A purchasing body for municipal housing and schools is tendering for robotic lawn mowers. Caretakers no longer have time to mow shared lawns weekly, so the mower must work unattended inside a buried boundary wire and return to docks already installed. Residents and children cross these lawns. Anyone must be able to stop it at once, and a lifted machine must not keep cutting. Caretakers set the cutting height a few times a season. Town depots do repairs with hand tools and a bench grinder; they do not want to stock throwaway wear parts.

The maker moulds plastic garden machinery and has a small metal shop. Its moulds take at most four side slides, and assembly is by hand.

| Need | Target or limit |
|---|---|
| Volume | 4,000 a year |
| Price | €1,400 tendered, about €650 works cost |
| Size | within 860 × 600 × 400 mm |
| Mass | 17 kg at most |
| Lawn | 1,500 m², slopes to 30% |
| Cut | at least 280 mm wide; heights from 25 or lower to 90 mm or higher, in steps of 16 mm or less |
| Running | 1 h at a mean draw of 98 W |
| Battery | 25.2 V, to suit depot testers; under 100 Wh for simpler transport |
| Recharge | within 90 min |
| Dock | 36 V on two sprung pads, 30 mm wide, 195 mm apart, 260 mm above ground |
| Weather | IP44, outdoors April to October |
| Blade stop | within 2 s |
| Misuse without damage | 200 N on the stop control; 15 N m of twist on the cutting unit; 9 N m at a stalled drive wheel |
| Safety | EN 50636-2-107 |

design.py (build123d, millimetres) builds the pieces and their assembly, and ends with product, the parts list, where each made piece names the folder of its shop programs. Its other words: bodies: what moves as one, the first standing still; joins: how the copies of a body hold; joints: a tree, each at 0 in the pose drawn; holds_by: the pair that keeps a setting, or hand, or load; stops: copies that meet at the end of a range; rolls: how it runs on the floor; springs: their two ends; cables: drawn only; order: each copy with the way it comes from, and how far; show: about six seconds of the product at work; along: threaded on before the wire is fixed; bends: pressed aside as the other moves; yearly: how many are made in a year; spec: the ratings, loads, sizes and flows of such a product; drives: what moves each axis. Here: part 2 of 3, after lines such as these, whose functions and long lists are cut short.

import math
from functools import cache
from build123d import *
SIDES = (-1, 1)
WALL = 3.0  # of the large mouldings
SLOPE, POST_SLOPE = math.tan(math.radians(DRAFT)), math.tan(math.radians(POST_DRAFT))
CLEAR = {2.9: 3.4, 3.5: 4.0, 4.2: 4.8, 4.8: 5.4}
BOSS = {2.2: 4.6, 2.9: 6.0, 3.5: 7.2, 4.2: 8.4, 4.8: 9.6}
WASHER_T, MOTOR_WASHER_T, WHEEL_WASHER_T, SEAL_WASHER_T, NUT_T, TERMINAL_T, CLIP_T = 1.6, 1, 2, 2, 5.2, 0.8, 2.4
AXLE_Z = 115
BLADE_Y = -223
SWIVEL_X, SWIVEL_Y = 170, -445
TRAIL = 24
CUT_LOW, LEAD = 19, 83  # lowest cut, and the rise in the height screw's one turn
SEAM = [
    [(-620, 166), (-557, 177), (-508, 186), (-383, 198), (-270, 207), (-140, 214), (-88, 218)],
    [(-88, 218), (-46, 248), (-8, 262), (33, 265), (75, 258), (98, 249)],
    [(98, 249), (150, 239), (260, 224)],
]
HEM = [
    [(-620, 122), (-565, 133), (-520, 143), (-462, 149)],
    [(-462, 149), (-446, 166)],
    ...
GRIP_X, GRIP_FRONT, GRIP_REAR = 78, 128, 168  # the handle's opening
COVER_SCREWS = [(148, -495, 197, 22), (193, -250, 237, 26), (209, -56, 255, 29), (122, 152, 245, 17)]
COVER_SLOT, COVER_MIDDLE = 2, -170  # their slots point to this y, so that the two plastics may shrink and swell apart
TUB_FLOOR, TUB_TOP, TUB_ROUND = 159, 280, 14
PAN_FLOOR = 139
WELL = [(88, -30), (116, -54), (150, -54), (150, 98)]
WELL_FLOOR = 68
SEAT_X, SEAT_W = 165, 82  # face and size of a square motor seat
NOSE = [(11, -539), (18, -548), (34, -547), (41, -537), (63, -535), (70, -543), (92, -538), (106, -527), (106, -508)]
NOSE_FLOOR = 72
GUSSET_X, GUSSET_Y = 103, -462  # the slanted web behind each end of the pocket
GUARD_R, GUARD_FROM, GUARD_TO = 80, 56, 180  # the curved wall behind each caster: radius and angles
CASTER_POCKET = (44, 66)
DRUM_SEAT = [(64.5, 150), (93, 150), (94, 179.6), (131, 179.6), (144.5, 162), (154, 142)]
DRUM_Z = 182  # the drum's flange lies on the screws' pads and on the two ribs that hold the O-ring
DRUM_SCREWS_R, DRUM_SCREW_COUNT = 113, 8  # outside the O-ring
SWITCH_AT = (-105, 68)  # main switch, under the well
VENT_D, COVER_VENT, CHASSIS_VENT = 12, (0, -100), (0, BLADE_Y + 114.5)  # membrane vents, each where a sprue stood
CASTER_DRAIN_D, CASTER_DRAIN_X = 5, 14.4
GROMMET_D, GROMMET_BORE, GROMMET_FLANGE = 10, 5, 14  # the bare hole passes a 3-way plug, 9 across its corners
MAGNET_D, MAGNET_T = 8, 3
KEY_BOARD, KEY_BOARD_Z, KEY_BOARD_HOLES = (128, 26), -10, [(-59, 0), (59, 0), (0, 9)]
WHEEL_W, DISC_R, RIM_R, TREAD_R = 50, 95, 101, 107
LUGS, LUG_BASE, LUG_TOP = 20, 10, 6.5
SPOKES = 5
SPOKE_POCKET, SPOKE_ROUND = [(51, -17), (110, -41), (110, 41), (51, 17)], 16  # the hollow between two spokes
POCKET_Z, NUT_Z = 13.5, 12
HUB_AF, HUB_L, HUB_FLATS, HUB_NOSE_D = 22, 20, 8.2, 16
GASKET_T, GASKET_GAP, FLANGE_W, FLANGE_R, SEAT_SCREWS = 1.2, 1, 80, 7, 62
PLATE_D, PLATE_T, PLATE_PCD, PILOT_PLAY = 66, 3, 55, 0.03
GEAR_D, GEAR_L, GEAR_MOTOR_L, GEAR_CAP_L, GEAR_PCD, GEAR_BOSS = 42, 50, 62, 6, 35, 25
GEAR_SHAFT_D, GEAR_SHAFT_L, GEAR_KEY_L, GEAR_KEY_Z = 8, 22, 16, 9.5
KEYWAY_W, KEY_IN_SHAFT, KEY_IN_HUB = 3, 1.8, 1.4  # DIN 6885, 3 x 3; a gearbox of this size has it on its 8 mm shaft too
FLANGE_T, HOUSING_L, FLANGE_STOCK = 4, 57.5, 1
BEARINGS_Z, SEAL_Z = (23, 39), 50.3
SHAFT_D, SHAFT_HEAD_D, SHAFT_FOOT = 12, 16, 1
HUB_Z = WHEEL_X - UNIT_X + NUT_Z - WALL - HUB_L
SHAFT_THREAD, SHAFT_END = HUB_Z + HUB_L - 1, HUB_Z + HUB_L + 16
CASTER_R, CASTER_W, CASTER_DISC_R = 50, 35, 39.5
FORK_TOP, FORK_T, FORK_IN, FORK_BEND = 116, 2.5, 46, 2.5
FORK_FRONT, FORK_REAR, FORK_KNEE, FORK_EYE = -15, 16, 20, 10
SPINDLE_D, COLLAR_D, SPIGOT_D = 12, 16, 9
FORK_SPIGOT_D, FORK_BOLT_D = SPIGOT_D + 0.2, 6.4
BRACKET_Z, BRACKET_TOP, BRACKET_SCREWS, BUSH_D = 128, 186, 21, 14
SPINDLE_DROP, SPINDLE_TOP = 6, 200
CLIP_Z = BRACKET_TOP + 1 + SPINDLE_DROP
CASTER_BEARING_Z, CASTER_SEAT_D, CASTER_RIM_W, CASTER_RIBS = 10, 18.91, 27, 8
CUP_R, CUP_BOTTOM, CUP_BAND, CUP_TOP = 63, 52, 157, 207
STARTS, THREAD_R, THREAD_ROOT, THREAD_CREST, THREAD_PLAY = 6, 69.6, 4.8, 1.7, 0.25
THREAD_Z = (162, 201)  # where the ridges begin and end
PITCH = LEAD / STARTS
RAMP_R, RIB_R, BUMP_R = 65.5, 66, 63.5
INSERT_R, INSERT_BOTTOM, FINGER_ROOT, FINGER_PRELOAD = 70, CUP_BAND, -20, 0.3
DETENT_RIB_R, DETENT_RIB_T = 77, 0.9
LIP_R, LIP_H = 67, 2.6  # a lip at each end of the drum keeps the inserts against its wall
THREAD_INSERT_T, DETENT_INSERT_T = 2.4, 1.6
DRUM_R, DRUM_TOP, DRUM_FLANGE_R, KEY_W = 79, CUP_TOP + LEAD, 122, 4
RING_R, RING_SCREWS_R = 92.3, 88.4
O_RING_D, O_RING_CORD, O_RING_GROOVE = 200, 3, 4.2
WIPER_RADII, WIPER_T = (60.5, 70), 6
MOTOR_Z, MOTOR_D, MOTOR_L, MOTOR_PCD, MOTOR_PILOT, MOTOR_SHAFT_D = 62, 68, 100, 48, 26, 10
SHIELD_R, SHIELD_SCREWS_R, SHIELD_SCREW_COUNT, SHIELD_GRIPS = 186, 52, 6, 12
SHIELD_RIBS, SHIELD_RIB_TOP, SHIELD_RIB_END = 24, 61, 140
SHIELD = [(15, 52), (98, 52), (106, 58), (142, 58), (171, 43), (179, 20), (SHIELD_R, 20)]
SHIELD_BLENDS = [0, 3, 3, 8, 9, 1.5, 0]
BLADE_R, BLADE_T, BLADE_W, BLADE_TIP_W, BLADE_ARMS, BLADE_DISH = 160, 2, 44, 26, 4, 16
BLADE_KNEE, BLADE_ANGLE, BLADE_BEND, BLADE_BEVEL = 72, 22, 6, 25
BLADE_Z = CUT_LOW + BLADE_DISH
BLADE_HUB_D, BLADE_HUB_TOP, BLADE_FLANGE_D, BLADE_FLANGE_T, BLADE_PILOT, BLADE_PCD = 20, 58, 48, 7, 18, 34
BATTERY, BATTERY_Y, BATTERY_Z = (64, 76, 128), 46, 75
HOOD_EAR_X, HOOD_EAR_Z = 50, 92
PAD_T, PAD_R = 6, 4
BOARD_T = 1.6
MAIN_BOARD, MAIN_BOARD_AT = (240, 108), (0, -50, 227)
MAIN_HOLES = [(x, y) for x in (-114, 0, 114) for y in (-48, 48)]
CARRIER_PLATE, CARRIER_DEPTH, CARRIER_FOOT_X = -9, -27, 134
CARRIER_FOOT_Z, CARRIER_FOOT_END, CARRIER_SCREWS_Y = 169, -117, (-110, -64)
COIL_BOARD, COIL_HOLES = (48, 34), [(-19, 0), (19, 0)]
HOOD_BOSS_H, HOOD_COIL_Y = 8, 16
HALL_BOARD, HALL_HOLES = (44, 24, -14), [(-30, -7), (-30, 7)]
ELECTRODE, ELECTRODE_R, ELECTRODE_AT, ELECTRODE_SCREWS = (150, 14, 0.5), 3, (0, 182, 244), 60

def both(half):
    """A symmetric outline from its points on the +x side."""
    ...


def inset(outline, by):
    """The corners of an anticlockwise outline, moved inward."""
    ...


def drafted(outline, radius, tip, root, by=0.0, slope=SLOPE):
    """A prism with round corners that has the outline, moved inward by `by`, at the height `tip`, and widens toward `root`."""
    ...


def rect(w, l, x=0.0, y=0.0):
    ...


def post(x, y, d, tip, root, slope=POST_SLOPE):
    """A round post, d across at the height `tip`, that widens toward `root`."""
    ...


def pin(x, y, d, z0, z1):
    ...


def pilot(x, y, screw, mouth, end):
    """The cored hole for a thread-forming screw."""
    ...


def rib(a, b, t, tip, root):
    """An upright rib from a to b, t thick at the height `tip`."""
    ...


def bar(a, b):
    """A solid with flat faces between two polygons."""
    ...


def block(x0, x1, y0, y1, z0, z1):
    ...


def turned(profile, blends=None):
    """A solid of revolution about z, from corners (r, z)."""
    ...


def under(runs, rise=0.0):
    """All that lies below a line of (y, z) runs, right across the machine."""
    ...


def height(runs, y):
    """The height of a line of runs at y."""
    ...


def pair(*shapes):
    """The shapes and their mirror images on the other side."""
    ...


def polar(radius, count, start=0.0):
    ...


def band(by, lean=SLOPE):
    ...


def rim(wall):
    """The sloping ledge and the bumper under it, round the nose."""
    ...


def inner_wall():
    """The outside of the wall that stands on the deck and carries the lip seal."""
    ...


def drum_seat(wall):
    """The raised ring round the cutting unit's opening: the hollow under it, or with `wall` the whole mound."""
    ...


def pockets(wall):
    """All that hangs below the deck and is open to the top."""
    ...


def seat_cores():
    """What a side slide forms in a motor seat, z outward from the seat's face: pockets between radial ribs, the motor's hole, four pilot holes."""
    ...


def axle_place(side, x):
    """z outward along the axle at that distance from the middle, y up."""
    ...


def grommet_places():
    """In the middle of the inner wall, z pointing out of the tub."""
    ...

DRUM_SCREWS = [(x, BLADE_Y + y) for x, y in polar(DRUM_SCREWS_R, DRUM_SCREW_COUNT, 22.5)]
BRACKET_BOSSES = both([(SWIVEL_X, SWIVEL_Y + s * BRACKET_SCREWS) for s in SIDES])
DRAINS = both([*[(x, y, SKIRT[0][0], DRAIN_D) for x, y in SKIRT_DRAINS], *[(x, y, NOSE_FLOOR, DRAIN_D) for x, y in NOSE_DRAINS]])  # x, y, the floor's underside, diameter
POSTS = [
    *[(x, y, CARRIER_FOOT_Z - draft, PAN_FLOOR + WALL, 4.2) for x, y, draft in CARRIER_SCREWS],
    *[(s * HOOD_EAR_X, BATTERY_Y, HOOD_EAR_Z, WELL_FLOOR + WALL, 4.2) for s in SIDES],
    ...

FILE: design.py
@cache
def chassis_moulding():
    grip = rect(2 * GRIP_X, GRIP_REAR - GRIP_FRONT, 0, (GRIP_REAR + GRIP_FRONT) / 2)
    towers = both(COVER_SCREWS)
    at_blade = Pos(0, BLADE_Y)
    with BuildPart() as guard:  # keeps fingers and stones from the gap between caster and shield
        with BuildSketch(Plane.XZ):
            Polygon((GUARD_R, NOSE_FLOOR), (GUARD_R + 2.4, NOSE_FLOOR), (GUARD_R + 3.7, 202), (GUARD_R - 1.3, 202), align=None)
        revolve(axis=Axis.Z, revolution_arc=GUARD_TO - GUARD_FROM)
    with BuildPart() as gusset:
        add(rib((GUSSET_X, NOSE[-1][1] - 1), (GUSSET_X, GUSSET_Y), 1.7, NOSE_FLOOR, 200))
        add(under([[(-620, NOSE_FLOOR + 2), (NOSE[-1][1] - 1, NOSE_FLOOR + 2)], [(NOSE[-1][1] - 1, NOSE_FLOOR + 2), (GUSSET_Y + 3, PAN_FLOOR + 8)]]), mode=Mode.SUBTRACT)
    web = rib((SWIVEL_X - GUARD_R - 1.2, SWIVEL_Y + 1), (SWIVEL_X - GUARD_R - 1.2, NOSE[-1][1] - 1), 1.7, NOSE_FLOOR + 0.5, 200)  # from the guard to the nose pocket
    seat = drafted(rect(SEAT_X - WELL[-1][0] + 4, SEAT_W - 1.4, (SEAT_X + WELL[-1][0]) / 2), 0, AXLE_Z - SEAT_W / 2, TUB_FLOOR + 1) & block(0, SEAT_X, -99, 99, 0, 200)
    with BuildPart() as below:  # everything under the deck, still solid
        add(pockets(0))
        add(pair(guard.part.moved(Location((SWIVEL_X, SWIVEL_Y, 0), (0, 0, GUARD_FROM))), web, gusset.part, seat))
        add(drafted(grip, 12, 216, 260, -WALL))  # the handle's inner wall
        add(under(SEAM, -1), mode=Mode.INTERSECT)
    with BuildPart() as tongue:  # locates the cover's rim round the nose
        add(band(7, 0))
        add(band(9, 0), mode=Mode.SUBTRACT)
        add(under(SEAM, 2.8) & block(-300, 300, -600, -484, 0, 300), mode=Mode.INTERSECT)
        add(under(SEAM, -1.2), mode=Mode.SUBTRACT)
    with BuildPart() as chassis:
        # Deck, band and bumper
        add(band(0) & under(SEAM))
        add(rim(0))
        add([under(HEM), band(WALL) & under(SEAM, -WALL - 0.2)], mode=Mode.SUBTRACT)
        add(rim(WALL), mode=Mode.SUBTRACT)
        add([below.part, inner_wall(), tongue.part])
        add([post(x, y, 17, z, height(SEAM, y) - 12).cut(under(SEAM, -2)) for x, y, z, _ in towers])
        add([*pockets(WALL), drafted(grip, 12, 215, 260)], mode=Mode.SUBTRACT)
        add([post(x, y, 11.6, z - WALL, height(SEAM, y) - 12) for x, y, z, _ in towers], mode=Mode.SUBTRACT)
        add(pair(drafted(rect(24, SEAT_W - 4.4, SEAT_X - WALL - 12), 1.5, AXLE_Z + SEAT_W / 2 + 0.2, TUB_FLOOR + 2 * WALL)), mode=Mode.SUBTRACT)  # the floor steps down over each motor seat
        # Seat of the cutting unit
        add(drum_seat(WALL).cut(block(-200, 200, -200, 200, 0, PAN_FLOOR + 1)).moved(at_blade))
        add([drum_seat(0).moved(at_blade), post(0, BLADE_Y, 2 * DRUM_SEAT[0][0], 140, 160)], mode=Mode.SUBTRACT)
        # Bosses and holes
        top, cord = DRUM_SEAT[2][1] - 1, (O_RING_D + O_RING_CORD) / 2
        add([post(x, y, BOSS[4.8] - 0.6, tip, top) for x, y in DRUM_SCREWS for tip in (165, DRUM_Z)])
        for r in (cord - O_RING_GROOVE / 2 - 1, cord + O_RING_GROOVE / 2 + 1):  # the O-ring lies between these ribs
            add(turned([(r - 1.1, top), (r + 1.1, top), (r + 1, DRUM_Z), (r - 1, DRUM_Z)]).moved(at_blade))
        add([post(x, y, BOSS[4.8] - 0.6, PAN_FLOOR + 16, PAN_FLOOR + 1) for x, y in BRACKET_BOSSES])
        add([post(x, y, BOSS[screw] - 0.4, top, floor - 1.5) for x, y, top, floor, screw in POSTS])
        cradle = rect(BATTERY[0] + 0.6, BATTERY[1] + 0.6, 0, BATTERY_Y)  # round the battery's pad and foot
        add(drafted(cradle, 3, BATTERY_Z + 6, WELL_FLOOR + 1, -1.9).cut(drafted(cradle, 3, WELL_FLOOR, BATTERY_Z + 7)))
        holes = [pilot(x, y, screw, top, floor - 0.8) for x, y, top, floor, screw in POSTS]
        holes += [pilot(x, y, 4.8, DRUM_Z, 167.5) for x, y in DRUM_SCREWS]
        holes += [pilot(x, y, 4.8, PAN_FLOOR, PAN_FLOOR + 13.8) for x, y in BRACKET_BOSSES]
        holes += [pin(x, y, d, z - 1, z + WALL + 1) for x, y, z, d in DRAINS]
        holes += [pin(s * SWIVEL_X + u * CASTER_DRAIN_X, SWIVEL_Y, CASTER_DRAIN_D, PAN_FLOOR - 1, PAN_FLOOR + WALL + 1) for s in SIDES for u in SIDES]
        holes += [pin(s * SWIVEL_X, SWIVEL_Y, 21.4, PAN_FLOOR - 1, PAN_FLOOR + 5) for s in SIDES]
        holes += [pin(*SWITCH_AT, 20, WELL_FLOOR - 1, WELL_FLOOR + 4), pin(*SWITCH_AT, 28, WELL_FLOOR + 2.2, WELL_FLOOR + 4)]
        add(holes, mode=Mode.SUBTRACT)
        with BuildSketch(*[Location((x, y, z + 1), math.degrees(math.atan2(y - COVER_MIDDLE, x))) for x, y, z, _ in towers]):
            SlotCenterToCenter(COVER_SLOT, CLEAR[4.8])
        extrude(amount=-WALL - 2, mode=Mode.SUBTRACT)
        add([core.moved(axle_place(side, SEAT_X)) for side in SIDES for core in seat_cores()], mode=Mode.SUBTRACT)
    return chassis.part


def make_chassis():
    with BuildPart() as chassis:
        add(chassis_moulding())
        add([pin(*CHASSIS_VENT, VENT_D, TUB_FLOOR, DRUM_Z), *[Solid.make_cylinder(GROMMET_D / 2, 8, place.offset(-4)) for place in grommet_places()]], mode=Mode.SUBTRACT)
    return chassis.part


def make_handle_electrode():
    """Senses a hand on the handle."""
    length, width, thickness = ELECTRODE
    with BuildPart() as strip:
        with BuildSketch():
            RectangleRounded(length, width, ELECTRODE_R)
            with GridLocations(2 * ELECTRODE_SCREWS, 0, 2, 1):
                Circle(CLEAR[2.9] / 2, mode=Mode.SUBTRACT)
        extrude(amount=thickness)
    return strip.part


# ---------------------------------------------------------------- Drive wheels

HALF = WHEEL_W / 2
RIM_PROFILE = [(DISC_R, HALF), (DISC_R + 0.1, HALF - 4), (RIM_R, HALF - 4), (RIM_R + 0.6, -HALF)]


def hexagon(af):
    return polar(af / math.sqrt(3), 6)


def make_wheel_disc():
    seat = NUT_Z - WALL
    outside = [(0, -HALF), *RIM_PROFILE[::-1], (88.5, HALF), (85, POCKET_Z), (0, POCKET_Z)]
    room = [(0, -HALF), (RIM_R - 2.4, -HALF), (RIM_R - 3, 18), (DISC_R - 2.8, 18), (DISC_R - 2.9, 21.8), (90.7, 21.8), (87.3, POCKET_Z - WALL), (0, POCKET_Z - WALL)]
    ribs = [rib(a, b, 2, -9, HALF) for a, b in zip(polar(HUB_AF / 2, SPOKES, 180 / SPOKES), polar(RIM_R, SPOKES, 180 / SPOKES))]

    def star(wall):  # the hub's dome and the five spokes
        dome = turned([(0, 5), (89.5, 5), (89.5, 18.5 - wall), (24, 22.5 - wall), (0, 22.5 - wall)], [0, 0, 0, 3, 0])
        return dome.cut(*[drafted(SPOKE_POCKET, SPOKE_ROUND, 4, HALF, 5 - wall, 0.5).rotate(Axis.Z, 360 * k / SPOKES) for k in range(SPOKES)])

    nut_well = lambda wall: post(0, 0, 2 * (14 + wall), NUT_Z - wall, HALF, 0.15)
    with BuildPart() as disc:
        add(turned(outside, [0, 0, 0, 0, 0, 1.5, 1.5, 0]))
        add(star(0))
        add(nut_well(0), mode=Mode.SUBTRACT)
        add(turned(room).fuse(star(WALL)).cut(nut_well(WALL), *ribs, drafted(hexagon(HUB_AF + 6), 3, seat - HUB_L, seat + 1)), mode=Mode.SUBTRACT)
        add([drafted(hexagon(HUB_AF + 0.02), 0, seat, seat - HUB_L - 1), pin(0, 0, HUB_NOSE_D + 0.2, 0, HALF)], mode=Mode.SUBTRACT)  # socket of the steel hub
    return disc.part


def make_wheel_tread():
    profile = [*RIM_PROFILE, (TREAD_R, -HALF), (TREAD_R + 0.4, 0), (TREAD_R, HALF)]
    flank = (LUG_BASE - LUG_TOP) / 2 / (AXLE_Z - TREAD_R + 1)
    lug = lambda z, less: [(r, s * (LUG_TOP / 2 + flank * (AXLE_Z - r) - less), z) for r, s in ((TREAD_R - 1, -1), (AXLE_Z - less, -1), (AXLE_Z - less, 1), (TREAD_R - 1, 1))]
    with BuildPart() as tread:
        add(turned(profile, [0, 0, 0, 0, 1.5, 0, 1.5]))
        # Two rows of bars, staggered; every other bar stops short of the edge
        add([bar(lug(0, 0), lug(side * (HALF - (1.8 if k % 2 else 4)), 0.3)).rotate(Axis.Z, 360 / LUGS * (k + (side < 0) / 2) - 90) for side in SIDES for k in range(LUGS)])
    return tread.part


def shaft_flats(play):
    with BuildSketch() as flats:
        Circle(SHAFT_D / 2 + play)
        Rectangle(HUB_FLATS + 2 * play, 2 * SHAFT_D, mode=Mode.INTERSECT)
    return flats.sketch


def make_drive_hub():
    """Its nose reaches through the wheel's web, so that the nut is tightened on steel."""
    with BuildPart() as hub:
        with BuildSketch() as outline:
            RegularPolygon(HUB_AF / 2, 6, major_radius=False)
            fillet(outline.vertices(), 1.5)
        extrude(amount=HUB_L)
        with BuildSketch(Plane.XY.offset(HUB_L)):
            Circle(HUB_NOSE_D / 2)
        extrude(amount=WALL)
        with BuildSketch():
            add(shaft_flats(0.05))
        extrude(amount=HUB_L + WALL, mode=Mode.SUBTRACT)
    return hub.part


# The wheel shaft's outside, (r, z) from the motor's end
CIRCLIP_Z = BEARINGS_Z[1] + 8
SHAFT_PROFILE = [
    (SHAFT_HEAD_D / 2 - 0.5, SHAFT_FOOT), (SHAFT_HEAD_D / 2, SHAFT_FOOT + 0.5), (SHAFT_HEAD_D / 2, BEARINGS_Z[0]),
    (SHAFT_D / 2, BEARINGS_Z[0]), (SHAFT_D / 2, SHAFT_THREAD - 2), (SHAFT_D / 2 - 0.8, SHAFT_THREAD),
    (4, SHAFT_THREAD), (4, SHAFT_END - 1), (3, SHAFT_END),
]
SHAFT_GROOVES = [(11.5, CIRCLIP_Z, 1.1), (6.2, SHAFT_THREAD, 2.5)]  # DIN 471 groove, thread relief: diameter, from, width
SHAFT_BORE_END = GEAR_SHAFT_L - PLATE_T + 2.5
SHAFT_RELIEF = (11, GEAR_KEY_Z + GEAR_KEY_L / 2 + 0.8, 2)  # where the keyway runs out


def groove(d, z, width, outer=40):
    return turned([(d / 2, z), (outer, z), (outer, z + width), (d / 2, z + width)])


def make_wheel_shaft():
    """Its shoulder and circlip place it in the housing; the gearmotor's shaft and key slide in it."""
    r, (relief_d, relief_z, relief_w) = GEAR_SHAFT_D / 2, SHAFT_RELIEF
    bore = [(0, SHAFT_FOOT), (r + 0.4, SHAFT_FOOT), (r, SHAFT_FOOT + 0.4), (r, SHAFT_BORE_END - 0.6), (r - 0.1, SHAFT_BORE_END - 0.5), (r - 0.1, SHAFT_BORE_END), (0, SHAFT_BORE_END + 1.4)]
    with BuildPart() as shaft:
        add(turned([(0, SHAFT_FOOT), *SHAFT_PROFILE, (0, SHAFT_END)]))
        add([groove(*g) for g in SHAFT_GROOVES], mode=Mode.SUBTRACT)
        add([turned(bore).rotate(Axis.Z, 180), pin(0, 0, relief_d, relief_z, relief_z + relief_w)], mode=Mode.SUBTRACT)
        add(block(0, r + KEY_IN_HUB, -KEYWAY_W / 2, KEYWAY_W / 2, 0, relief_z + 0.5).cut(groove(relief_d, relief_z, 1)), mode=Mode.SUBTRACT)
        add([block(s * HUB_FLATS / 2, s * SHAFT_D, -9, 9, HUB_Z, SHAFT_END) for s in SIDES], mode=Mode.SUBTRACT)
    return shaft.part


def tube(outer, bore, length):
    with BuildPart() as piece:
        with BuildSketch():
            Circle(outer / 2)
            Circle(bore / 2, mode=Mode.SUBTRACT)
        extrude(amount=length)
    return piece.part


AXLE_SPACER = (16, 13, BEARINGS_Z[1] - BEARINGS_Z[0] - 8)
CASTER_SPACER = (9, 7, 2 * CASTER_BEARING_Z)


def make_axle_spacer():
    return tube(*AXLE_SPACER)


HOUSING_MOUTH, HOUSING_NECK = BEARINGS_Z[0] - 4, HOUSING_L - 2
# Seats for two 6001 bearings and a 12 x 22 shaft seal
HOUSING_BORE = [(14.5, HOUSING_MOUTH), (14, HOUSING_MOUTH + 1), (14, CIRCLIP_Z), (11.6, CIRCLIP_Z), (11, CIRCLIP_Z + 0.6), (11, HOUSING_L)]
HOUSING_GROOVE = (29.4, BEARINGS_Z[0] - 1.3, 1.3)  # DIN 472


PLATE_SCREWS, PLATE_TAP, PLATE_DRILL = polar(PLATE_PCD / 2, 4), 6.5, 8


def axle_housing_casting():
    """Die-cast, with stock on the flange, in the motor plate's recess and in the bore."""
    face, top, rim = -PLATE_T - FLANGE_STOCK, FLANGE_T - PLATE_T, PLATE_D / 2
    outside = [(0, 0), (rim + 3, 0), (rim + 2.8, 3), (25.3, 3), (25, 8), (18.3, 20), (18, 48), (15, 51), (14.8, HOUSING_L), (0, HOUSING_L)]
    cored = [(0, face), (rim - 0.4, face), (rim - 0.5, -0.4), (22.1, -0.4), (21.7, 7), (14.5, HOUSING_MOUTH), (13.5, HOUSING_MOUTH + 1), (13.2, CIRCLIP_Z - 0.6), (10.5, CIRCLIP_Z - 0.5),
             (10.3, HOUSING_NECK), (12.1, HOUSING_L + 0.5), (0, HOUSING_L + 0.5)]
    with BuildPart() as housing:
        add(drafted(rect(FLANGE_W, FLANGE_W), FLANGE_R, top, face, 0.1, 0.025))
        add(turned(outside, [0, 0, 1, 1, 2, 2, 1, 1, 0, 0]).rotate(Axis.Z, 20))
        with BuildPart(mode=Mode.PRIVATE) as ribs:
            add([drafted(rect(*size), 0, 30, 1, 0, 0.02) for size in ((76, 2.2), (2.2, 76))])
            add(turned([(0, 0), (rim + 1.5, 0), (rim + 1.3, 5), (17, 28), (0, 28)]).rotate(Axis.Z, 20), mode=Mode.INTERSECT)
        add(ribs.part)
        add([post(x, y, 6.4, PLATE_DRILL + 3, 1, 0.025) for x, y in PLATE_SCREWS])
        add(turned(cored).rotate(Axis.Z, 20), mode=Mode.SUBTRACT)
        add([post(x, y, CLEAR[4.8], face - 0.5, top + 0.5, 0.02) for x, y in rect(SEAT_SCREWS, SEAT_SCREWS)], mode=Mode.SUBTRACT)
    return housing.part


def make_axle_housing():
    """The flange, the recess that centres the gearmotor and the seats are cut in one chucking."""
    with BuildPart() as housing:
        add(axle_housing_casting())
        add([pin(0, 0, 2 * FLANGE_W, -PLATE_T, -PLATE_T - 2 * FLANGE_STOCK), pin(0, 0, PLATE_D, -PLATE_T, 0)], mode=Mode.SUBTRACT)
        add(turned([(0, HOUSING_MOUTH), *HOUSING_BORE, (0, HOUSING_L)]).rotate(Axis.Z, 20), mode=Mode.SUBTRACT)
        d, z, width = HOUSING_GROOVE
        add(pin(0, 0, d, z, z + width), mode=Mode.SUBTRACT)
        tapped_hole = turned([(0, 0), (1.5, 0), (1.5, PLATE_TAP), (1.25, PLATE_TAP), (1.25, PLATE_DRILL), (0, PLATE_DRILL + 0.75)])  # M3
        add([tapped_hole.moved(Pos(x, y)) for x, y in PLATE_SCREWS], mode=Mode.SUBTRACT)
    return housing.part


GEAR_SCREWS, GEAR_SCREW_HOLE, PLATE_SCREW_HOLE, PLATE_SINK = polar(GEAR_PCD / 2, 4, 45), 4.5, 3.4, 7
PLATE_SCREW_Z = (PLATE_SINK - 6.72) / 2 - PLATE_T  # the countersunk heads lie just under the face


def make_motor_plate():
    """Its rim fits the housing's recess and its bore the gearbox's boss; z = 0 is the gearbox's side."""
    with BuildPart() as plate:
        with BuildSketch():
            Circle((PLATE_D - PILOT_PLAY) / 2)
            Circle(GEAR_BOSS / 2, mode=Mode.SUBTRACT)
            with Locations(*GEAR_SCREWS):
                Circle(GEAR_SCREW_HOLE / 2, mode=Mode.SUBTRACT)
        extrude(amount=PLATE_T)
        with Locations(Plane.XY.rotated((180, 0, 0))):
            with Locations(*PLATE_SCREWS):
                CounterSinkHole(PLATE_SCREW_HOLE / 2, PLATE_SINK / 2, counter_sink_angle=90)
    return plate.part


GASKET_HOLES = [(0, 0, GEAR_D + 2), *[(x, y, CLEAR[4.8]) for x, y in rect(SEAT_SCREWS, SEAT_SCREWS)]]


def make_seat_gasket():
    """It lies on the housing's flange, and so covers the motor plate's joint too."""
    with BuildPart() as gasket:
        with BuildSketch():
            RectangleRounded(FLANGE_W, FLANGE_W, FLANGE_R)
            for x, y, d in GASKET_HOLES:
                with Locations((x, y)):
                    Circle(d / 2, mode=Mode.SUBTRACT)
        extrude(amount=GASKET_T)
    return gasket.part


# ---------------------------------------------------------------- Casters

# Where tread and hub meet, (r, z) from the face to the middle
CASTER_RIM = [(CASTER_DISC_R, CASTER_W / 2), (CASTER_DISC_R - 0.1, CASTER_RIM_W / 2), (CASTER_DISC_R + 2.6, CASTER_RIM_W / 2), (CASTER_DISC_R + 4, WALL / 2), (CASTER_DISC_R + 4, 0)]
EYE_Z = CASTER_R - FORK_TOP


def caster_hub_moulding():
    """A ribbed wheel, open on both sides so that the tread's mould backs its rim, with stock in the bearings' seats."""
    seat, web, inner = CASTER_BEARING_Z, WALL / 2, CASTER_DISC_R - 0.3
    half = [(8.2, 0), (8.4, seat), (9.1, seat), (9.2, seat + 6), (12, seat + 6), (12.2, web), (inner, web), *CASTER_RIM[1:]]
    with BuildPart() as hub:
        add(turned([*half, *[(r, -z) for r, z in half[-2:0:-1]]]).rotate(Axis.Z, 180 / CASTER_RIBS))
        add([rib(a, b, 1.6, s * (CASTER_RIM_W / 2 - 1.5), 0) for s in SIDES for a, b in zip(polar(11, CASTER_RIBS), polar(inner + 1.5, CASTER_RIBS))])
    return hub.part


# The seat of a 626 bearing, (r, z) from its lead-in down
CASTER_SEAT = [(CASTER_SEAT_D / 2 + 0.4, CASTER_BEARING_Z + 6), (CASTER_SEAT_D / 2, CASTER_BEARING_Z + 5.6), (CASTER_SEAT_D / 2, CASTER_BEARING_Z)]


def make_caster_hub():
    with BuildPart() as hub:
        add(caster_hub_moulding())
        seat = turned([(0, CASTER_SEAT[0][1]), *CASTER_SEAT, (0, CASTER_BEARING_Z)])
        add([seat, seat.mirror(Plane.XY)], mode=Mode.SUBTRACT)
    return hub.part


def make_caster_tread():
    face = CASTER_W / 2
    with BuildPart() as tread:
        with BuildSketch(Plane.XZ):
            with BuildLine():
                Polyline(*CASTER_RIM, *[(r, -z) for r, z in CASTER_RIM[-2::-1]])
                for s in SIDES:
                    Line((CASTER_DISC_R, s * face), (CASTER_DISC_R + 2, s * face))
                    ThreePointArc((CASTER_DISC_R + 2, s * face), (CASTER_R - 5, s * (face - 1.6)), (CASTER_R - 2.8, s * (face - 5)))
                ThreePointArc((CASTER_R - 2.8, face - 5), (CASTER_R, 0), (CASTER_R - 2.8, 5 - face))
            make_face()
        revolve(axis=Axis.Z)
    return tread.part


GUARD_FOOT = CASTER_W / 2 - 1.8


def make_thread_guard():
    """The white disc between bearing and fork; it closes the wheel's side and keeps grass out of the bearing."""
    z, end, rim = CASTER_BEARING_Z + 6, FORK_IN / 2, CASTER_DISC_R - 0.5
    with BuildPart() as guard:
        add(turned([(3.1, z), (4.8, z), (4.9, z + 0.7), (14, z + 0.7), (rim, GUARD_FOOT), (rim - 0.1, CASTER_W / 2), (5.4, z + 2.9), (5.2, end), (3.2, end)]))
    return guard.part


def make_caster_spacer():
    return tube(*CASTER_SPACER)


def fork_leg():
    """The corners (y, z) of a fork's leg below its bend, front first; an arc about the axle joins the middle two."""
    eye, points = Vector(TRAIL, EYE_Z), []
    for corner, sense in ((Vector(FORK_FRONT, -FORK_KNEE), 1), (Vector(FORK_REAR, -FORK_T - FORK_BEND - 4), -1)):
        way = corner - eye
        points.append([corner, eye + way.normalized().rotate(Axis.Z, sense * math.degrees(math.acos(FORK_EYE / way.length))) * FORK_EYE])
    return [(p.X, p.Y) for p in (*points[0], *points[1][::-1])]


def make_caster_fork():
    leg = fork_leg()
    with BuildPart() as fork:
        with BuildSketch(Plane.XZ) as section:
            Rectangle(FORK_IN + 2 * FORK_T, 90, align=(Align.CENTER, Align.MAX))
            fillet(section.vertices().group_by(Axis.Y)[-1], FORK_BEND + FORK_T)
            with BuildSketch(mode=Mode.PRIVATE) as gap:
                with Locations((0, -FORK_T)):
                    Rectangle(FORK_IN, 99, align=(Align.CENTER, Align.MAX))
                fillet(gap.vertices().group_by(Axis.Y)[-1], FORK_BEND)
            add(gap.sketch, mode=Mode.SUBTRACT)
        extrude(amount=50, both=True)
        with BuildSketch(Plane.YZ):
            with BuildLine():
                Polyline(leg[2], leg[3], (FORK_REAR, 0), (FORK_FRONT, 0), leg[0], leg[1])
                ThreePointArc(leg[1], (TRAIL, EYE_Z - FORK_EYE), leg[2])
            make_face()
            with Locations((TRAIL, EYE_Z)):
                Circle(FORK_BOLT_D / 2, mode=Mode.SUBTRACT)
        extrude(amount=50, both=True, mode=Mode.INTERSECT)
        Cylinder(FORK_SPIGOT_D / 2, 4 * FORK_T, mode=Mode.SUBTRACT)
    return fork.part


# The spindle's outside, (r, z) from the fork's top face
SPINDLE_L, COLLAR_L = SPINDLE_TOP - FORK_TOP, BRACKET_Z - 1 - FORK_TOP
SPINDLE_PROFILE = [
    (SPIGOT_D / 2 - 0.3, 0.3 - FORK_T), (SPIGOT_D / 2, 0.6 - FORK_T), (SPIGOT_D / 2, 0), (COLLAR_D / 2, 0), (COLLAR_D / 2, COLLAR_L),
    (SPINDLE_D / 2 - 0.03, COLLAR_L), (SPINDLE_D / 2 - 0.03, SPINDLE_L - 0.6), (SPINDLE_D / 2 - 0.63, SPINDLE_L),
]
SPINDLE_GROOVE = (9, CLIP_Z - FORK_TOP, 1.15)  # DIN 6799
SPINDLE_TAP, SPINDLE_DRILL = 12, 16


def make_caster_spindle():
    foot = SPINDLE_PROFILE[0][1]
    with BuildPart() as spindle:
        add(turned([(0, foot), *SPINDLE_PROFILE, (0, SPINDLE_L)]))
        add(groove(*SPINDLE_GROOVE), mode=Mode.SUBTRACT)
        add(turned([(0, foot), (3, foot), (3, foot + SPINDLE_TAP), (2.5, foot + SPINDLE_TAP), (2.5, foot + SPINDLE_DRILL), (0, foot + SPINDLE_DRILL + 1.5)]), mode=Mode.SUBTRACT)
        add(pin(0, 0, MAGNET_D + 0.1, SPINDLE_L - MAGNET_T, SPINDLE_L), mode=Mode.SUBTRACT)  # for the lift sensor's magnet
    return spindle.part


def bracket_moulding():
    outline, screws = rect(CASTER_POCKET[0] - 4, CASTER_POCKET[1] - 6), [(0, s * BRACKET_SCREWS) for s in SIDES]
    with BuildPart() as bracket:
        add(drafted(outline, 13, BRACKET_Z, PAN_FLOOR, 0))
        fillet(bracket.edges().group_by(Axis.Z)[0], 2.5)
        add(drafted(outline, 13, BRACKET_Z + WALL, PAN_FLOOR, 2.4), mode=Mode.SUBTRACT)
        add([post(0, 0, 19.4, BRACKET_TOP, BRACKET_Z + 1), *[post(x, y, 14.6, PAN_FLOOR, BRACKET_Z + 1) for x, y in screws]])
        add([post(x, y, 10, PAN_FLOOR - WALL, BRACKET_Z - 1) for x, y in screws] + [pin(x, y, CLEAR[4.8], BRACKET_Z, PAN_FLOOR) for x, y in screws], mode=Mode.SUBTRACT)
        add([pin(s * CASTER_DRAIN_X, 0, CASTER_DRAIN_D, BRACKET_Z, BRACKET_Z + WALL) for s in SIDES], mode=Mode.SUBTRACT)
        rim, middle = BUSH_D / 2, (BRACKET_Z + BRACKET_TOP) / 2  # the cored bore, with a lead-in at each end
        add(turned([(0, BRACKET_Z), (rim + 0.4, BRACKET_Z), (rim - 0.3, BRACKET_Z + 0.9), (rim - 0.6, middle), (rim - 0.3, BRACKET_TOP - 0.9), (rim + 0.4, BRACKET_TOP), (0, BRACKET_TOP)]), mode=Mode.SUBTRACT)
    return bracket.part


def make_caster_bracket():
    with BuildPart() as bracket:
        add(bracket_moulding())
        add(pin(0, 0, BUSH_D, BRACKET_Z, BRACKET_TOP), mode=Mode.SUBTRACT)  # reamed for a bush at each end
    return bracket.part


# ---------------------------------------------------------------- Cutting unit

SHIELD_SCREWS = polar(SHIELD_SCREWS_R, SHIELD_SCREW_COUNT)
FLANK = (THREAD_ROOT - THREAD_CREST) / 2 / (THREAD_R - CUP_R)


def ridge_half(r):
    """Half the width of the cup's thread at radius r."""
    return THREAD_CREST / 2 + FLANK * (THREAD_R - r)


def thread_height(angle, start=0):
    return THREAD_Z[0] + start * PITCH + LEAD * angle / 360


def helical(sections):
    """A loft through (angle, corners (r, z about the thread's middle))."""
    return Solid.make_loft([Wire.make_polygon([Vector(r, 0, thread_height(a) + z).rotate(Axis.Z, a) for r, z in corners]) for a, corners in sections])


def make_motor_cup():
    span, root = (THREAD_Z[1] - THREAD_Z[0]) / LEAD * 360, CUP_R - 1
    sections = []
    for a in (span * k / 16 for k in range(17)):  # each ridge runs out at both ends
        r = CUP_R - 0.6 + (THREAD_R - CUP_R + 0.6) * math.sin(min(min(a, span - a) / 40, 1) * math.pi / 2)
        sections.append((a, [(root, -ridge_half(root)), (r, -ridge_half(r)), (r, ridge_half(r)), (root, ridge_half(root))]))
    ridge = helical(sections)
    ramp = [(CUP_R - 2, 0.5), (CUP_R, 0.5), (RAMP_R - 0.1, RAMP_R - CUP_R + 0.4), (RAMP_R - 0.2, 4.2), (CUP_R - 2, 13.5)]
    ramps = [bar([(x, s * y, CUP_BAND) for x, y in ramp], [(x, s * y, CUP_TOP - 3.4) for x, y in ramp]) for s in SIDES]
    floor, pad = CUP_BOTTOM + WALL, MOTOR_D / 2 + 2
    with BuildPart() as cup:
        add(turned([(pad + 1, CUP_BOTTOM), (CUP_R - 2.6, CUP_BOTTOM), (CUP_R - 1.1, CUP_BOTTOM + 2.5), (CUP_R, CUP_BAND - 1), (CUP_R, CUP_TOP), (CUP_R - 2.4, CUP_TOP), (CUP_R - 4, floor), (pad + 3.6, floor),
                    (pad + 2.4, MOTOR_Z), (MOTOR_PILOT / 2 + 0.1, MOTOR_Z), (MOTOR_PILOT / 2 + 0.1, MOTOR_Z - WALL), (pad - 0.2, MOTOR_Z - WALL)]).rotate(Axis.Z, 30))
        add([ridge.rotate(Axis.Z, 360 * k / STARTS) for k in range(STARTS)])
        add([r.rotate(Axis.Z, 360 * k / STARTS) for k in range(STARTS) for r in ramps])  # the detents drop between each pair
        add([post(x, y, BOSS[4.8] - 0.6, floor + 17, floor - 1) for x, y in SHIELD_SCREWS])
        add([pilot(x, y, 4.8, CUP_BOTTOM, floor + 14.5) for x, y in SHIELD_SCREWS], mode=Mode.SUBTRACT)
        add([pin(x, y, 5.4, CUP_BOTTOM, MOTOR_Z) for x, y in polar(MOTOR_PCD / 2, 4, 45)], mode=Mode.SUBTRACT)
    return cup.part


def drum_bore(z):
    return DRUM_R + SLOPE * (DRUM_TOP - z)

def insert_wedge(by):
    """An insert's share of the circle, `by` away from the middle of the drum's keys."""
    half = math.pi / STARTS
    apex = by / math.sin(half)
    corners = [(apex, 0), (apex + 100, -100 * math.tan(half)), (apex + 100, 100 * math.tan(half))]
    return bar([(x, y, 100) for x, y in corners], [(x, y, 320) for x, y in corners])


def insert_channel(thickness):
    """A curved plate that stands off the drum's wall on two rails."""
    top = DRUM_TOP - 0.1
    with BuildPart() as channel:
        add(turned([(INSERT_R, INSERT_BOTTOM), (drum_bore(INSERT_BOTTOM) - 0.1, INSERT_BOTTOM), (DRUM_R - 0.1, top), (INSERT_R, top)]).rotate(Axis.Z, 180))
        add(insert_wedge(KEY_W / 2 + 0.15), mode=Mode.INTERSECT)
        add(insert_wedge(KEY_W / 2 + 0.15 + thickness).cut(pin(0, 0, 2 * (INSERT_R + thickness), 90, 330).rotate(Axis.Z, 180)), mode=Mode.SUBTRACT)
    return channel.part


def make_thread_insert():
    root, ribs = INSERT_R + 0.6, []
    for s in SIDES:  # a rib under and a rib over each ridge of the cup
        corners = [(root, ridge_half(root) + THREAD_PLAY), (RIB_R, ridge_half(RIB_R) + THREAD_PLAY), (RIB_R, ridge_half(RIB_R) + THREAD_PLAY + 1.2), (root, ridge_half(RIB_R) + THREAD_PLAY + 2.1)]
        ribs.append(helical([(a, [(r, s * z) for r, z in corners]) for a in range(-20, 21, 8)]))
    with BuildPart() as insert:
        add(insert_channel(THREAD_INSERT_T))
        add([r.moved(Pos(0, 0, k * PITCH)) for k in range(1, 9) for r in ribs])
    return insert.part


def make_detent_insert():
    rise = LEAD / (2 * math.pi * INSERT_R)
    at = lambda y, z: (y, z + rise * y)
    levels = [thread_height(0, k + 0.5) for k in range(9)]
    slit = [(FINGER_ROOT, -5.4), (6.6, -5.4), (6.6, 5.4), (FINGER_ROOT, 5.4), (FINGER_ROOT, 4.2), (5.4, 4.2), (5.4, -4.2), (FINGER_ROOT, -4.2)]
    tip, side = BUMP_R - CUP_R + 0.5 + FINGER_PRELOAD, RAMP_R - CUP_R + 0.8 + FINGER_PRELOAD  # each nose presses on both its ramps
    nose = [(BUMP_R, -tip), (RAMP_R + 0.3, -side), (INSERT_R + 0.5, -side - 0.3), (INSERT_R + 0.5, side + 0.3), (RAMP_R + 0.3, side), (BUMP_R, tip)]
    with BuildPart() as ribs:  # from rail to rail between the fingers, so that the fingers bend and not their plate
        across = lambda x, z: [(x, *at(u, z + v)) for u, v in rect(DRUM_R, DETENT_RIB_T + 2 * SLOPE * (DETENT_RIB_R - x))]
        add([bar(across(CUP_R - 3, z + PITCH / 2), across(DRUM_R, z + PITCH / 2)) for z in levels[:-1]])
        add(tube(2 * DETENT_RIB_R, 2 * INSERT_R + DETENT_INSERT_T, DRUM_TOP).rotate(Axis.Z, 180), mode=Mode.INTERSECT)
        add(insert_wedge((KEY_W + DETENT_INSERT_T) / 2), mode=Mode.INTERSECT)
    with BuildPart() as insert:
        add(insert_channel(DETENT_INSERT_T))
        add(ribs.part)
        with BuildSketch(Plane.YZ):  # slits that free nine spring fingers
            for z in levels:
                Polygon(*[at(u, z + v) for u, v in slit], align=None)
        extrude(amount=DRUM_R, mode=Mode.SUBTRACT)
        add([bar(*[[(x, *at(y, z + s * (1.5 + 0.03 * (x - BUMP_R)))) for x, y in nose] for s in SIDES]) for z in levels])
    return insert.part


RING_SCREWS = polar(RING_SCREWS_R, STARTS, 180 / STARTS)


def make_height_drum():
    wall, foot = lambda z: drum_bore(z) + 2.7, INSERT_BOTTOM
    mouth = [(drum_bore(foot + 1.5), foot + 1.5), (drum_bore(foot) + 0.8, foot)]
    lip = [(CUP_R - 3, DRUM_TOP), (LIP_R, DRUM_TOP), (LIP_R + 0.2, DRUM_TOP - LIP_H), (INSERT_R - 0.3, DRUM_TOP - LIP_H), (INSERT_R - 0.2, DRUM_TOP), (DRUM_R, DRUM_TOP)]
    profile = [*mouth, (wall(DRUM_Z) + 0.2, foot), (wall(DRUM_Z) + 0.5, DRUM_Z), (DRUM_FLANGE_R, DRUM_Z), (DRUM_FLANGE_R - 0.03, DRUM_Z + WALL),
               (wall(DRUM_Z), DRUM_Z + WALL), (wall(DRUM_TOP), DRUM_TOP + WALL), (CUP_R - 2.9, DRUM_TOP + WALL), *lip]
    # Keys begin narrow at the mouth, and lead each insert to its place
    key = bar(*[[(x, y, z) for x, y in rect(r1 - r0, w, (r0 + r1) / 2)] for r0, r1, w, z in ((INSERT_R + 4, DRUM_R + 2.5, 1.6, foot + 2), (INSERT_R + 2.4, DRUM_R + 1.2, KEY_W, DRUM_TOP + 1))])
    with BuildPart() as drum:
        add(turned(profile).rotate(Axis.Z, 10))
        add([key.rotate(Axis.Z, 360 * (k + 0.5) / STARTS) for k in range(STARTS)])
        add([post(x, y, BOSS[3.5], foot, DRUM_Z + 1) for x, y in RING_SCREWS])
        add([rib(a, b, 2, foot + 1, DRUM_Z + 1) for a, b in zip(polar(wall(DRUM_Z) - 1, STARTS, 180 / STARTS), RING_SCREWS)])
        add([pilot(x, y, 3.5, foot, DRUM_Z - 3) for x, y in RING_SCREWS], mode=Mode.SUBTRACT)
        add([pin(x, y, CLEAR[4.8], DRUM_Z, DRUM_Z + WALL) for x, y in polar(DRUM_SCREWS_R, DRUM_SCREW_COUNT, 22.5)], mode=Mode.SUBTRACT)
    return drum.part


def make_drum_ring():
    """Closes the drum: the inserts stand on it, it ends the cup's way down and centres the drum in the chassis. Its lower rim holds the wiper, and stands just over the chassis' ledge."""
    top, bottom, rim, foot = INSERT_BOTTOM, INSERT_BOTTOM - WALL, WIPER_RADII[1] + 0.3, DRUM_SEAT[0][1] + 0.3
    lip = [(INSERT_R - 0.2, top), (INSERT_R - 0.3, top + LIP_H - 1), (INSERT_R - 1, top + LIP_H), (LIP_R + 0.2, top + LIP_H), (LIP_R, top)]
    with BuildPart() as ring:
        add(turned([(CUP_R + 0.3, bottom), (rim, bottom), (rim + 0.1, foot), (rim + 2.3, foot), (rim + 2.4, bottom), (RING_R, bottom), (RING_R - 0.05, top), *lip, (CUP_R + 0.35, top)]))
        add([pin(x, y, CLEAR[3.5], bottom, top) for x, y in RING_SCREWS], mode=Mode.SUBTRACT)
    return ring.part


def make_wiper_ring():
    """Greased closed-cell sponge, squeezed by a third between the drum's ring and the chassis; it grips the tapered cup by 1.5 to 2.5, against 0.3 of play."""
    return tube(2 * WIPER_RADII[1], 2 * WIPER_RADII[0], WIPER_T)


def make_blade_shield():
    """A ribbed dish whose steep wall stands about 15 outside the blade's tips."""
    closed = [*SHIELD, (SHIELD_R, 0), (SHIELD[0][0], 0)][::-1]
    lower = [(p.X, p.Y) for p in inset(closed, WALL)[2:]]
    lower = [(SHIELD_R + 0.1, lower[0][1]), *lower[1:-1], (SHIELD[0][0], lower[-1][1])]
    top, collar = SHIELD[0][1], SHIELD_RIB_TOP + 0.3
    with BuildPart() as shield:
        add(turned(SHIELD + lower, SHIELD_BLENDS + SHIELD_BLENDS[::-1]).rotate(Axis.Z, 3))
        add(turned([(CUP_R - 0.6, top - 1), (CUP_R + 2.2, top - 1), (CUP_R + 2, collar), (CUP_R - 0.4, collar)]).rotate(Axis.Z, 3))  # centres it on the cup
        ribs = [rib(a, b, 2, SHIELD_RIB_TOP, top - 1) for a, b in zip(*[polar(r, SHIELD_RIBS, 180 / SHIELD_RIBS) for r in (CUP_R + 0.6, SHIELD_RIB_END)])]
        below = turned([(0, 0), (SHIELD_R, 0), *[(r, z - WALL / 2) for r, z in SHIELD[3:0:-1]], (0, top - WALL / 2)])
        add([r.cut(below) for r in ribs])
        with BuildSketch():  # scallops for the hand that turns it
            with PolarLocations(SHIELD_R + 36, SHIELD_GRIPS, 180 / SHIELD_GRIPS):
                Circle(40)
        extrude(amount=SHIELD[-1][1] + 1, mode=Mode.SUBTRACT)
        add([pin(x, y, CLEAR[4.8], top - WALL, top) for x, y in SHIELD_SCREWS], mode=Mode.SUBTRACT)
    return shield.part


BLADE_SEAT = BLADE_Z + BLADE_T
BLADE_HUB_FOOT = BLADE_Z - 0.3  # the washer bears on the pilot, and the blade comes off over it
# The hub's outside, (r, z) from below
BLADE_HUB_PROFILE = [
    (BLADE_PILOT / 2 - 0.3, BLADE_HUB_FOOT), (BLADE_PILOT / 2, BLADE_Z), (BLADE_PILOT / 2, BLADE_SEAT), (BLADE_FLANGE_D / 2, BLADE_SEAT),
    (BLADE_FLANGE_D / 2, BLADE_SEAT + BLADE_FLANGE_T - 0.5), (BLADE_FLANGE_D / 2 - 0.5, BLADE_SEAT + BLADE_FLANGE_T), (BLADE_HUB_D / 2, BLADE_SEAT + BLADE_FLANGE_T),
    (BLADE_HUB_D / 2, BLADE_HUB_TOP - 0.5), (BLADE_HUB_D / 2 - 0.5, BLADE_HUB_TOP),
]
KEYWAY_TO = MOTOR_SHAFT_D / 2 + KEY_IN_HUB


def make_blade_hub():
    foot = BLADE_HUB_PROFILE[0][1]
    with BuildPart() as hub:
        add(turned([(MOTOR_SHAFT_D / 2, foot), *BLADE_HUB_PROFILE, (MOTOR_SHAFT_D / 2 + 0.4, BLADE_HUB_TOP), (MOTOR_SHAFT_D / 2, BLADE_HUB_TOP - 0.4)]).rotate(Axis.Z, 180))
        add(block(0, KEYWAY_TO, -KEYWAY_W / 2, KEYWAY_W / 2, 0, 99), mode=Mode.SUBTRACT)
        add([pin(x, y, 5, BLADE_SEAT, BLADE_SEAT + BLADE_FLANGE_T) for x, y in polar(BLADE_PCD / 2, 4, 45)], mode=Mode.SUBTRACT)
    return hub.part


def blade_bends():
    """The length of an arm's slope between its two bends, and the x at which its flat tip begins."""
    a, both_radii = math.radians(BLADE_ANGLE), 2 * BLADE_BEND + BLADE_T
    slope = (BLADE_DISH - both_radii * (1 - math.cos(a))) / math.sin(a)
    return slope, BLADE_KNEE + both_radii * math.sin(a) + slope * math.cos(a)


BLADE_TIP = math.sqrt(BLADE_R**2 - (BLADE_TIP_W / 2) ** 2)
BLADE_WEB = 20  # radius between two arms
BLADE_HOLES = [(0, 0, BLADE_PILOT + 0.2), *[(x, y, 5.5) for x, y in polar(BLADE_PCD / 2, 4, 45)]]


def make_blade():
    """Four dished arms that narrow along their slope, so that the shorted motor stops them in 1.7 s. It turns clockwise seen from above, and each arm's leading edge is ground."""
    slope, flat = blade_bends()
    a, run = math.radians(BLADE_ANGLE), BLADE_T / math.tan(math.radians(BLADE_BEVEL))
    with BuildPart() as arm:
        with BuildSketch(Plane.XZ):
            with BuildLine():
                centre = Line((0, BLADE_Z), (BLADE_KNEE, BLADE_Z))
                knee = JernArc(centre @ 1, (1, 0), BLADE_BEND, -BLADE_ANGLE)
                down = PolarLine(knee @ 1, slope, -BLADE_ANGLE)
                heel = JernArc(down @ 1, down % 1, BLADE_BEND + BLADE_T, BLADE_ANGLE)
                Polyline(heel @ 1, (BLADE_TIP, CUT_LOW), (BLADE_TIP, CUT_LOW + BLADE_T), (flat, CUT_LOW + BLADE_T))
                heel = JernArc((flat, CUT_LOW + BLADE_T), (-1, 0), BLADE_BEND, -BLADE_ANGLE)
                up = PolarLine(heel @ 1, slope, 180 - BLADE_ANGLE)
                knee = JernArc(up @ 1, up % 1, BLADE_BEND + BLADE_T, BLADE_ANGLE)
                Polyline(knee @ 1, (0, BLADE_SEAT), (0, BLADE_Z))
            make_face()
        extrude(amount=BLADE_W / 2, both=True)
        top = BLADE_KNEE + (BLADE_BEND + BLADE_T / 2) * math.sin(a)
        half = [(0, BLADE_W / 2), (top, BLADE_W / 2), (top + slope * math.cos(a), BLADE_TIP_W / 2), (BLADE_R, BLADE_TIP_W / 2)]
        with BuildSketch():
            Polygon(*[(x, -y) for x, y in half], *half[::-1], align=None)
        extrude(amount=BLADE_SEAT + 1, mode=Mode.INTERSECT)
        bevel = [(-BLADE_TIP_W / 2, CUT_LOW), (2 * run - BLADE_TIP_W / 2, CUT_LOW + 2 * BLADE_T), (-BLADE_TIP_W / 2, CUT_LOW + 2 * BLADE_T)]
        add(bar(*[[(x, y, z) for y, z in bevel] for x in (flat + 2, BLADE_R + 5)]), mode=Mode.SUBTRACT)
    with BuildPart() as blade:
        with BuildSketch(Plane.XY.offset(BLADE_Z)):
            Rectangle(BLADE_W + 2 * BLADE_WEB, BLADE_W + 2 * BLADE_WEB)
            with GridLocations(BLADE_W + 2 * BLADE_WEB, BLADE_W + 2 * BLADE_WEB, 2, 2):
                Circle(BLADE_WEB, mode=Mode.SUBTRACT)
        extrude(amount=BLADE_T)
        add([arm.part.rotate(Axis.Z, 360 * k / BLADE_ARMS) for k in range(BLADE_ARMS)])
        add([pin(x, y, d, BLADE_Z, BLADE_SEAT) for x, y, d in BLADE_HOLES], mode=Mode.SUBTRACT)
    return blade.part


# ---------------------------------------------------------------- Battery holder, board carrier and boards

HOOD_TOP = BATTERY_Z + BATTERY[2]
HOOD_SLOT = (20, 12, 0, -25)  # for the battery's lead


def make_battery_hood():
    outline = rect(BATTERY[0] + 1, BATTERY[1] + 1)
    with BuildPart() as hood:
        add(drafted(outline, 3, HOOD_TOP + 2.5, HOOD_EAR_Z, -2.3))
        with BuildSketch(Plane.XY.offset(HOOD_EAR_Z)):
            SlotCenterToCenter(2 * HOOD_EAR_X, 20)
            with GridLocations(2 * HOOD_EAR_X, 0, 2, 1):
                Circle(CLEAR[4.2] / 2, mode=Mode.SUBTRACT)
        extrude(amount=WALL)
        add(drafted(outline, 3, HOOD_TOP, HOOD_EAR_Z - 1), mode=Mode.SUBTRACT)
        add([post(x, y + HOOD_COIL_Y, BOSS[2.9], HOOD_TOP + 2.5 + HOOD_BOSS_H, HOOD_TOP + 1) for x, y in COIL_HOLES])
        add([pilot(x, y + HOOD_COIL_Y, 2.9, HOOD_TOP + 2.5 + HOOD_BOSS_H, HOOD_TOP + 1.8) for x, y in COIL_HOLES], mode=Mode.SUBTRACT)
        add(drafted(rect(*HOOD_SLOT), 3, HOOD_TOP - 1, HOOD_TOP + 4), mode=Mode.SUBTRACT)
    return hood.part


def make_battery_pad():
    with BuildPart() as pad:
        with BuildSketch():
            RectangleRounded(*BATTERY[:2], PAD_R)
        extrude(amount=PAD_T)
    return pad.part


def make_board_carrier():
    """x across, y up, z toward the board, whose underside lies at z = 0."""
    w, l = MAIN_BOARD[0] + 6, 2 * (MAIN_BOARD_AT[2] - CARRIER_FOOT_Z)
    back = CARRIER_PLATE - 2.5
    end, near, far = (y - MAIN_BOARD_AT[1] for y in (CARRIER_FOOT_END, *CARRIER_SCREWS_Y))
    gusset = [(1 - l / 2, end + 1), (6 - l / 2, end + 1), (14, CARRIER_DEPTH + 1), (1 - l / 2, CARRIER_DEPTH + 1)]
    with BuildPart() as carrier:
        add(drafted(rect(w, l), 4, CARRIER_DEPTH, CARRIER_PLATE, 0.3))
        with BuildPart(mode=Mode.PRIVATE) as cells:
            add(drafted(rect(w, l), 4, back, CARRIER_DEPTH - 1, 2.6))
            add([rib((x, -l), (x, l), 1.6, CARRIER_DEPTH + 2, back + 1) for x in (-90, -30, 30, 90)] + [rib((-w, 0), (w, 0), 1.6, CARRIER_DEPTH + 3, back + 2)], mode=Mode.SUBTRACT)
        add(cells.part, mode=Mode.SUBTRACT)
        for s in SIDES:  # feet, each with a gusset and a slot at either end
            add(drafted(rect(22, WALL, s * (CARRIER_FOOT_X - 2.5), WALL / 2 - l / 2), 0, end, CARRIER_PLATE))
            add(bar(*[[(s * (w / 2 - 1.4) + side * (0.55 + SLOPE * (z - end)), y, z) for y, z in gusset] for side in SIDES]))
            add([drafted(rect(4.5, 8, s * CARRIER_FOOT_X, -l / 2), 0, *span) for span in ((near + 2.3, end - 1), (far - 2.3, CARRIER_PLATE + 1))], mode=Mode.SUBTRACT)
        add([post(x, y, BOSS[2.9], 0, CARRIER_PLATE - 1) for x, y in MAIN_HOLES])
        add([pilot(x, y, 2.9, 0, CARRIER_PLATE - 0.7) for x, y in MAIN_HOLES], mode=Mode.SUBTRACT)
    return carrier.part


BOARD_HOLE, BOARD_ROUND = 3.2, 2


def bare_board(size, holes):
    with BuildPart() as board:
        with BuildSketch():
            with Locations((size[2] if len(size) > 2 else 0, 0)):
                RectangleRounded(size[0], size[1], BOARD_ROUND)
            with Locations(*holes):
                Circle(BOARD_HOLE / 2, mode=Mode.SUBTRACT)
        extrude(amount=BOARD_T)
    return board.part


def make_main_board():
    return bare_board(MAIN_BOARD, MAIN_HOLES)


def make_key_board():
    return bare_board(KEY_BOARD, KEY_BOARD_HOLES)


def make_coil_board():
    return bare_board(COIL_BOARD, COIL_HOLES)


def make_hall_board():
    return bare_board(HALL_BOARD, HALL_HOLES)


def make_stop_board():
    return bare_board(HALL_BOARD, HALL_HOLES)


# ---------------------------------------------------------------- Bought parts, to their standards and data sheets


def recess(top, d, depth, hexagonal):
    """A hexagon socket or a cross recess."""
    if hexagonal:
        return [bar(*[[(x, y, z) for x, y in hexagon(d)] for z in (top - depth, top + 1)])]
    return [block(-d / 2, d / 2, -d / 9, d / 9, top - depth, top + 1).fuse(block(-d / 9, d / 9, -d / 2, d / 2, top - depth, top + 1))]


def screw(d, length, head, tool, point=0.0):
    """head: its corners (r, z) from the rim up; tool: size and depth of the recess, and whether it is a hexagon."""
    tip = (0.1 * d, point) if point else (0.4 * d, 0.1 * d)
    with BuildPart() as piece:
        add(turned([(0, -length), (tip[0], -length), (d / 2, tip[1] - length), (d / 2, 0), *head, (0, head[-1][1])]))
        add(recess(head[-1][1], *tool), mode=Mode.SUBTRACT)
    return piece.part


def make_tapping_screw(d, length):
    return screw(d, length, [(0.95 * d, 0), (0.95 * d, 0.46 * d), (0.82 * d, 0.7 * d), (0.6 * d, 0.83 * d)], (0.9 * d, 0.45 * d, False), 0.8 * d)


def make_cap_screw(d, length):
    r = {4: 3.5, 5: 4.25, 6: 5}[d]  # ISO 4762
    return screw(d, length, [(r, 0), (r, 0.9 * d), (r - 0.1 * d, d)], (d - 1, 0.55 * d, True))


def make_button_screw(d, length):
    r = {5: 4.75, 6: 5.25}[d]  # ISO 7380
    return screw(d, length, [(r, 0), (r, 0.08 * d), (0.8 * r, 0.34 * d), (0.48 * r, 0.55 * d)], (d - 2, 0.34 * d, True))


def make_plate_screw():
    with BuildPart() as piece:  # ISO 10642 M3x8
        add(turned([(0, -8), (1.2, -8), (1.5, -7.7), (1.5, -1.86), (3.36, 0), (0, 0)]))
        add(recess(0, 2, 1.1, True), mode=Mode.SUBTRACT)
    return piece.part


def hexagon_body(af, tall):
    with BuildPart() as body:
        with BuildSketch():
            RegularPolygon(af / 2, 6, major_radius=False)
        extrude(amount=tall)
        add(turned([(0, 0), (af / 2 - 0.1, 0), (0.6 * af, 0.07 * af), (0.6 * af, tall - 0.07 * af), (af / 2 - 0.1, tall), (0, tall)]).rotate(Axis.Z, 15), mode=Mode.INTERSECT)
    return body.part


def make_axle_bolt():
    with BuildPart() as bolt:  # ISO 4017 M6x60
        add(hexagon_body(10, 4))
        add(turned([(0, -60), (2.4, -60), (3, -59.4), (3, 0), (0, 0)]))
    return bolt.part


def make_nut(d, locking=True):
    af, tall, collar = {6: (10, NUT_T, 7), 8: (13, 6.8, 9.2)}[d]  # ISO 4032, ISO 7040
    with BuildPart() as nut:
        add(hexagon_body(af, tall))
        if locking:
            add(turned([(0, tall), (0.47 * af, tall), (0.46 * af, collar - 0.8), (0.4 * af, collar), (0, collar)]))
        add(pin(0, 0, d, 0, collar), mode=Mode.SUBTRACT)
    return nut.part


def make_bearing_ring(bore, outside, width, inner):
    parting = bore + 0.32 * (outside - bore)
    return tube(parting, bore, width) if inner else tube(outside, parting + 0.2, width)


def make_e_clip():
    with BuildPart() as clip:  # DIN 6799 9
        with BuildSketch():
            Circle(9.25)
            Circle(4.5, mode=Mode.SUBTRACT)
            Polygon((0, -3.8), (3, -3.8), (10, -6), (10, 6), (3, 3.8), (0, 3.8), align=None, mode=Mode.SUBTRACT)
        extrude(amount=1.1)
    return clip.part


def make_shaft_circlip():
    with BuildPart() as ring:  # DIN 471 12 x 1
        with BuildSketch():
            with Locations((0, 0.36)):
                Circle(7.2)
            with Locations((-3.35, -6.6), (3.35, -6.6)):
                Circle(1.7)
                Circle(0.85, mode=Mode.SUBTRACT)
            Circle(5.75, mode=Mode.SUBTRACT)
            Rectangle(3.3, 12, align=(Align.CENTER, Align.MAX), mode=Mode.SUBTRACT)
        extrude(amount=1)
    return ring.part


def make_bore_circlip():
    with BuildPart() as ring:  # DIN 472 28 x 1.2
        with BuildSketch():
            Circle(14.7)
            with Locations((0, -0.58)):
                Circle(12.4, mode=Mode.SUBTRACT)
            with Locations((-4.7, -11.2), (4.7, -11.2)):
                Circle(2.1)
                Circle(1, mode=Mode.SUBTRACT)
            Rectangle(5.4, 16, align=(Align.CENTER, Align.MAX), mode=Mode.SUBTRACT)
        extrude(amount=1.2)
    return ring.part


def make_shaft_seal():
    """12 x 22 x 7 with a dust lip, drawn as its lips stand before the shaft spreads them; the air side lies on z = 0."""
    with BuildPart() as seal:
        add(turned([(10.65, 0), (11, 0.7), (11, 6.3), (10.65, 7), (9.8, 7), (9.6, 2), (8.1, 2), (8.4, 6.2), (7.6, 6.6), (5.8, 5.2), (5.8, 4.8), (7.4, 2), (5.9, 0.7), (5.9, 0.3), (7.5, 0)]))
    return seal.part


def make_flanged_bush():
    with BuildPart() as bush:
        add(turned([(6, -11), (6.55, -11), (7, -10.2), (7, 0), (10, 0), (10, 1), (6.3, 1), (6, 0.7)]))
    return bush.part


def make_o_ring():
    with BuildPart() as ring:
        Torus((O_RING_D + O_RING_CORD) / 2, O_RING_CORD / 2)
    return ring.part


def make_magnet():
    with BuildPart() as magnet:
        Cylinder(MAGNET_D / 2, MAGNET_T, align=(Align.CENTER, Align.CENTER, Align.MIN))
        chamfer(magnet.edges().filter_by(GeomType.CIRCLE), 0.2)
    return magnet.part


def make_grommet():
    """Its thin flanges fold as it is pressed into the wall."""
    r, bore, flange = GROMMET_D / 2, GROMMET_BORE / 2, GROMMET_FLANGE / 2
    with BuildPart() as grommet:
        add(turned([(bore, -2.5), (flange, -2.5), (flange, -1.5), (r, -1.5), (r, 1.5), (flange, 1.5), (flange, 2.5), (bore, 2.5)], [0.3, 0.5, 0, 0, 0, 0, 0.5, 0.3]))
    return grommet.part
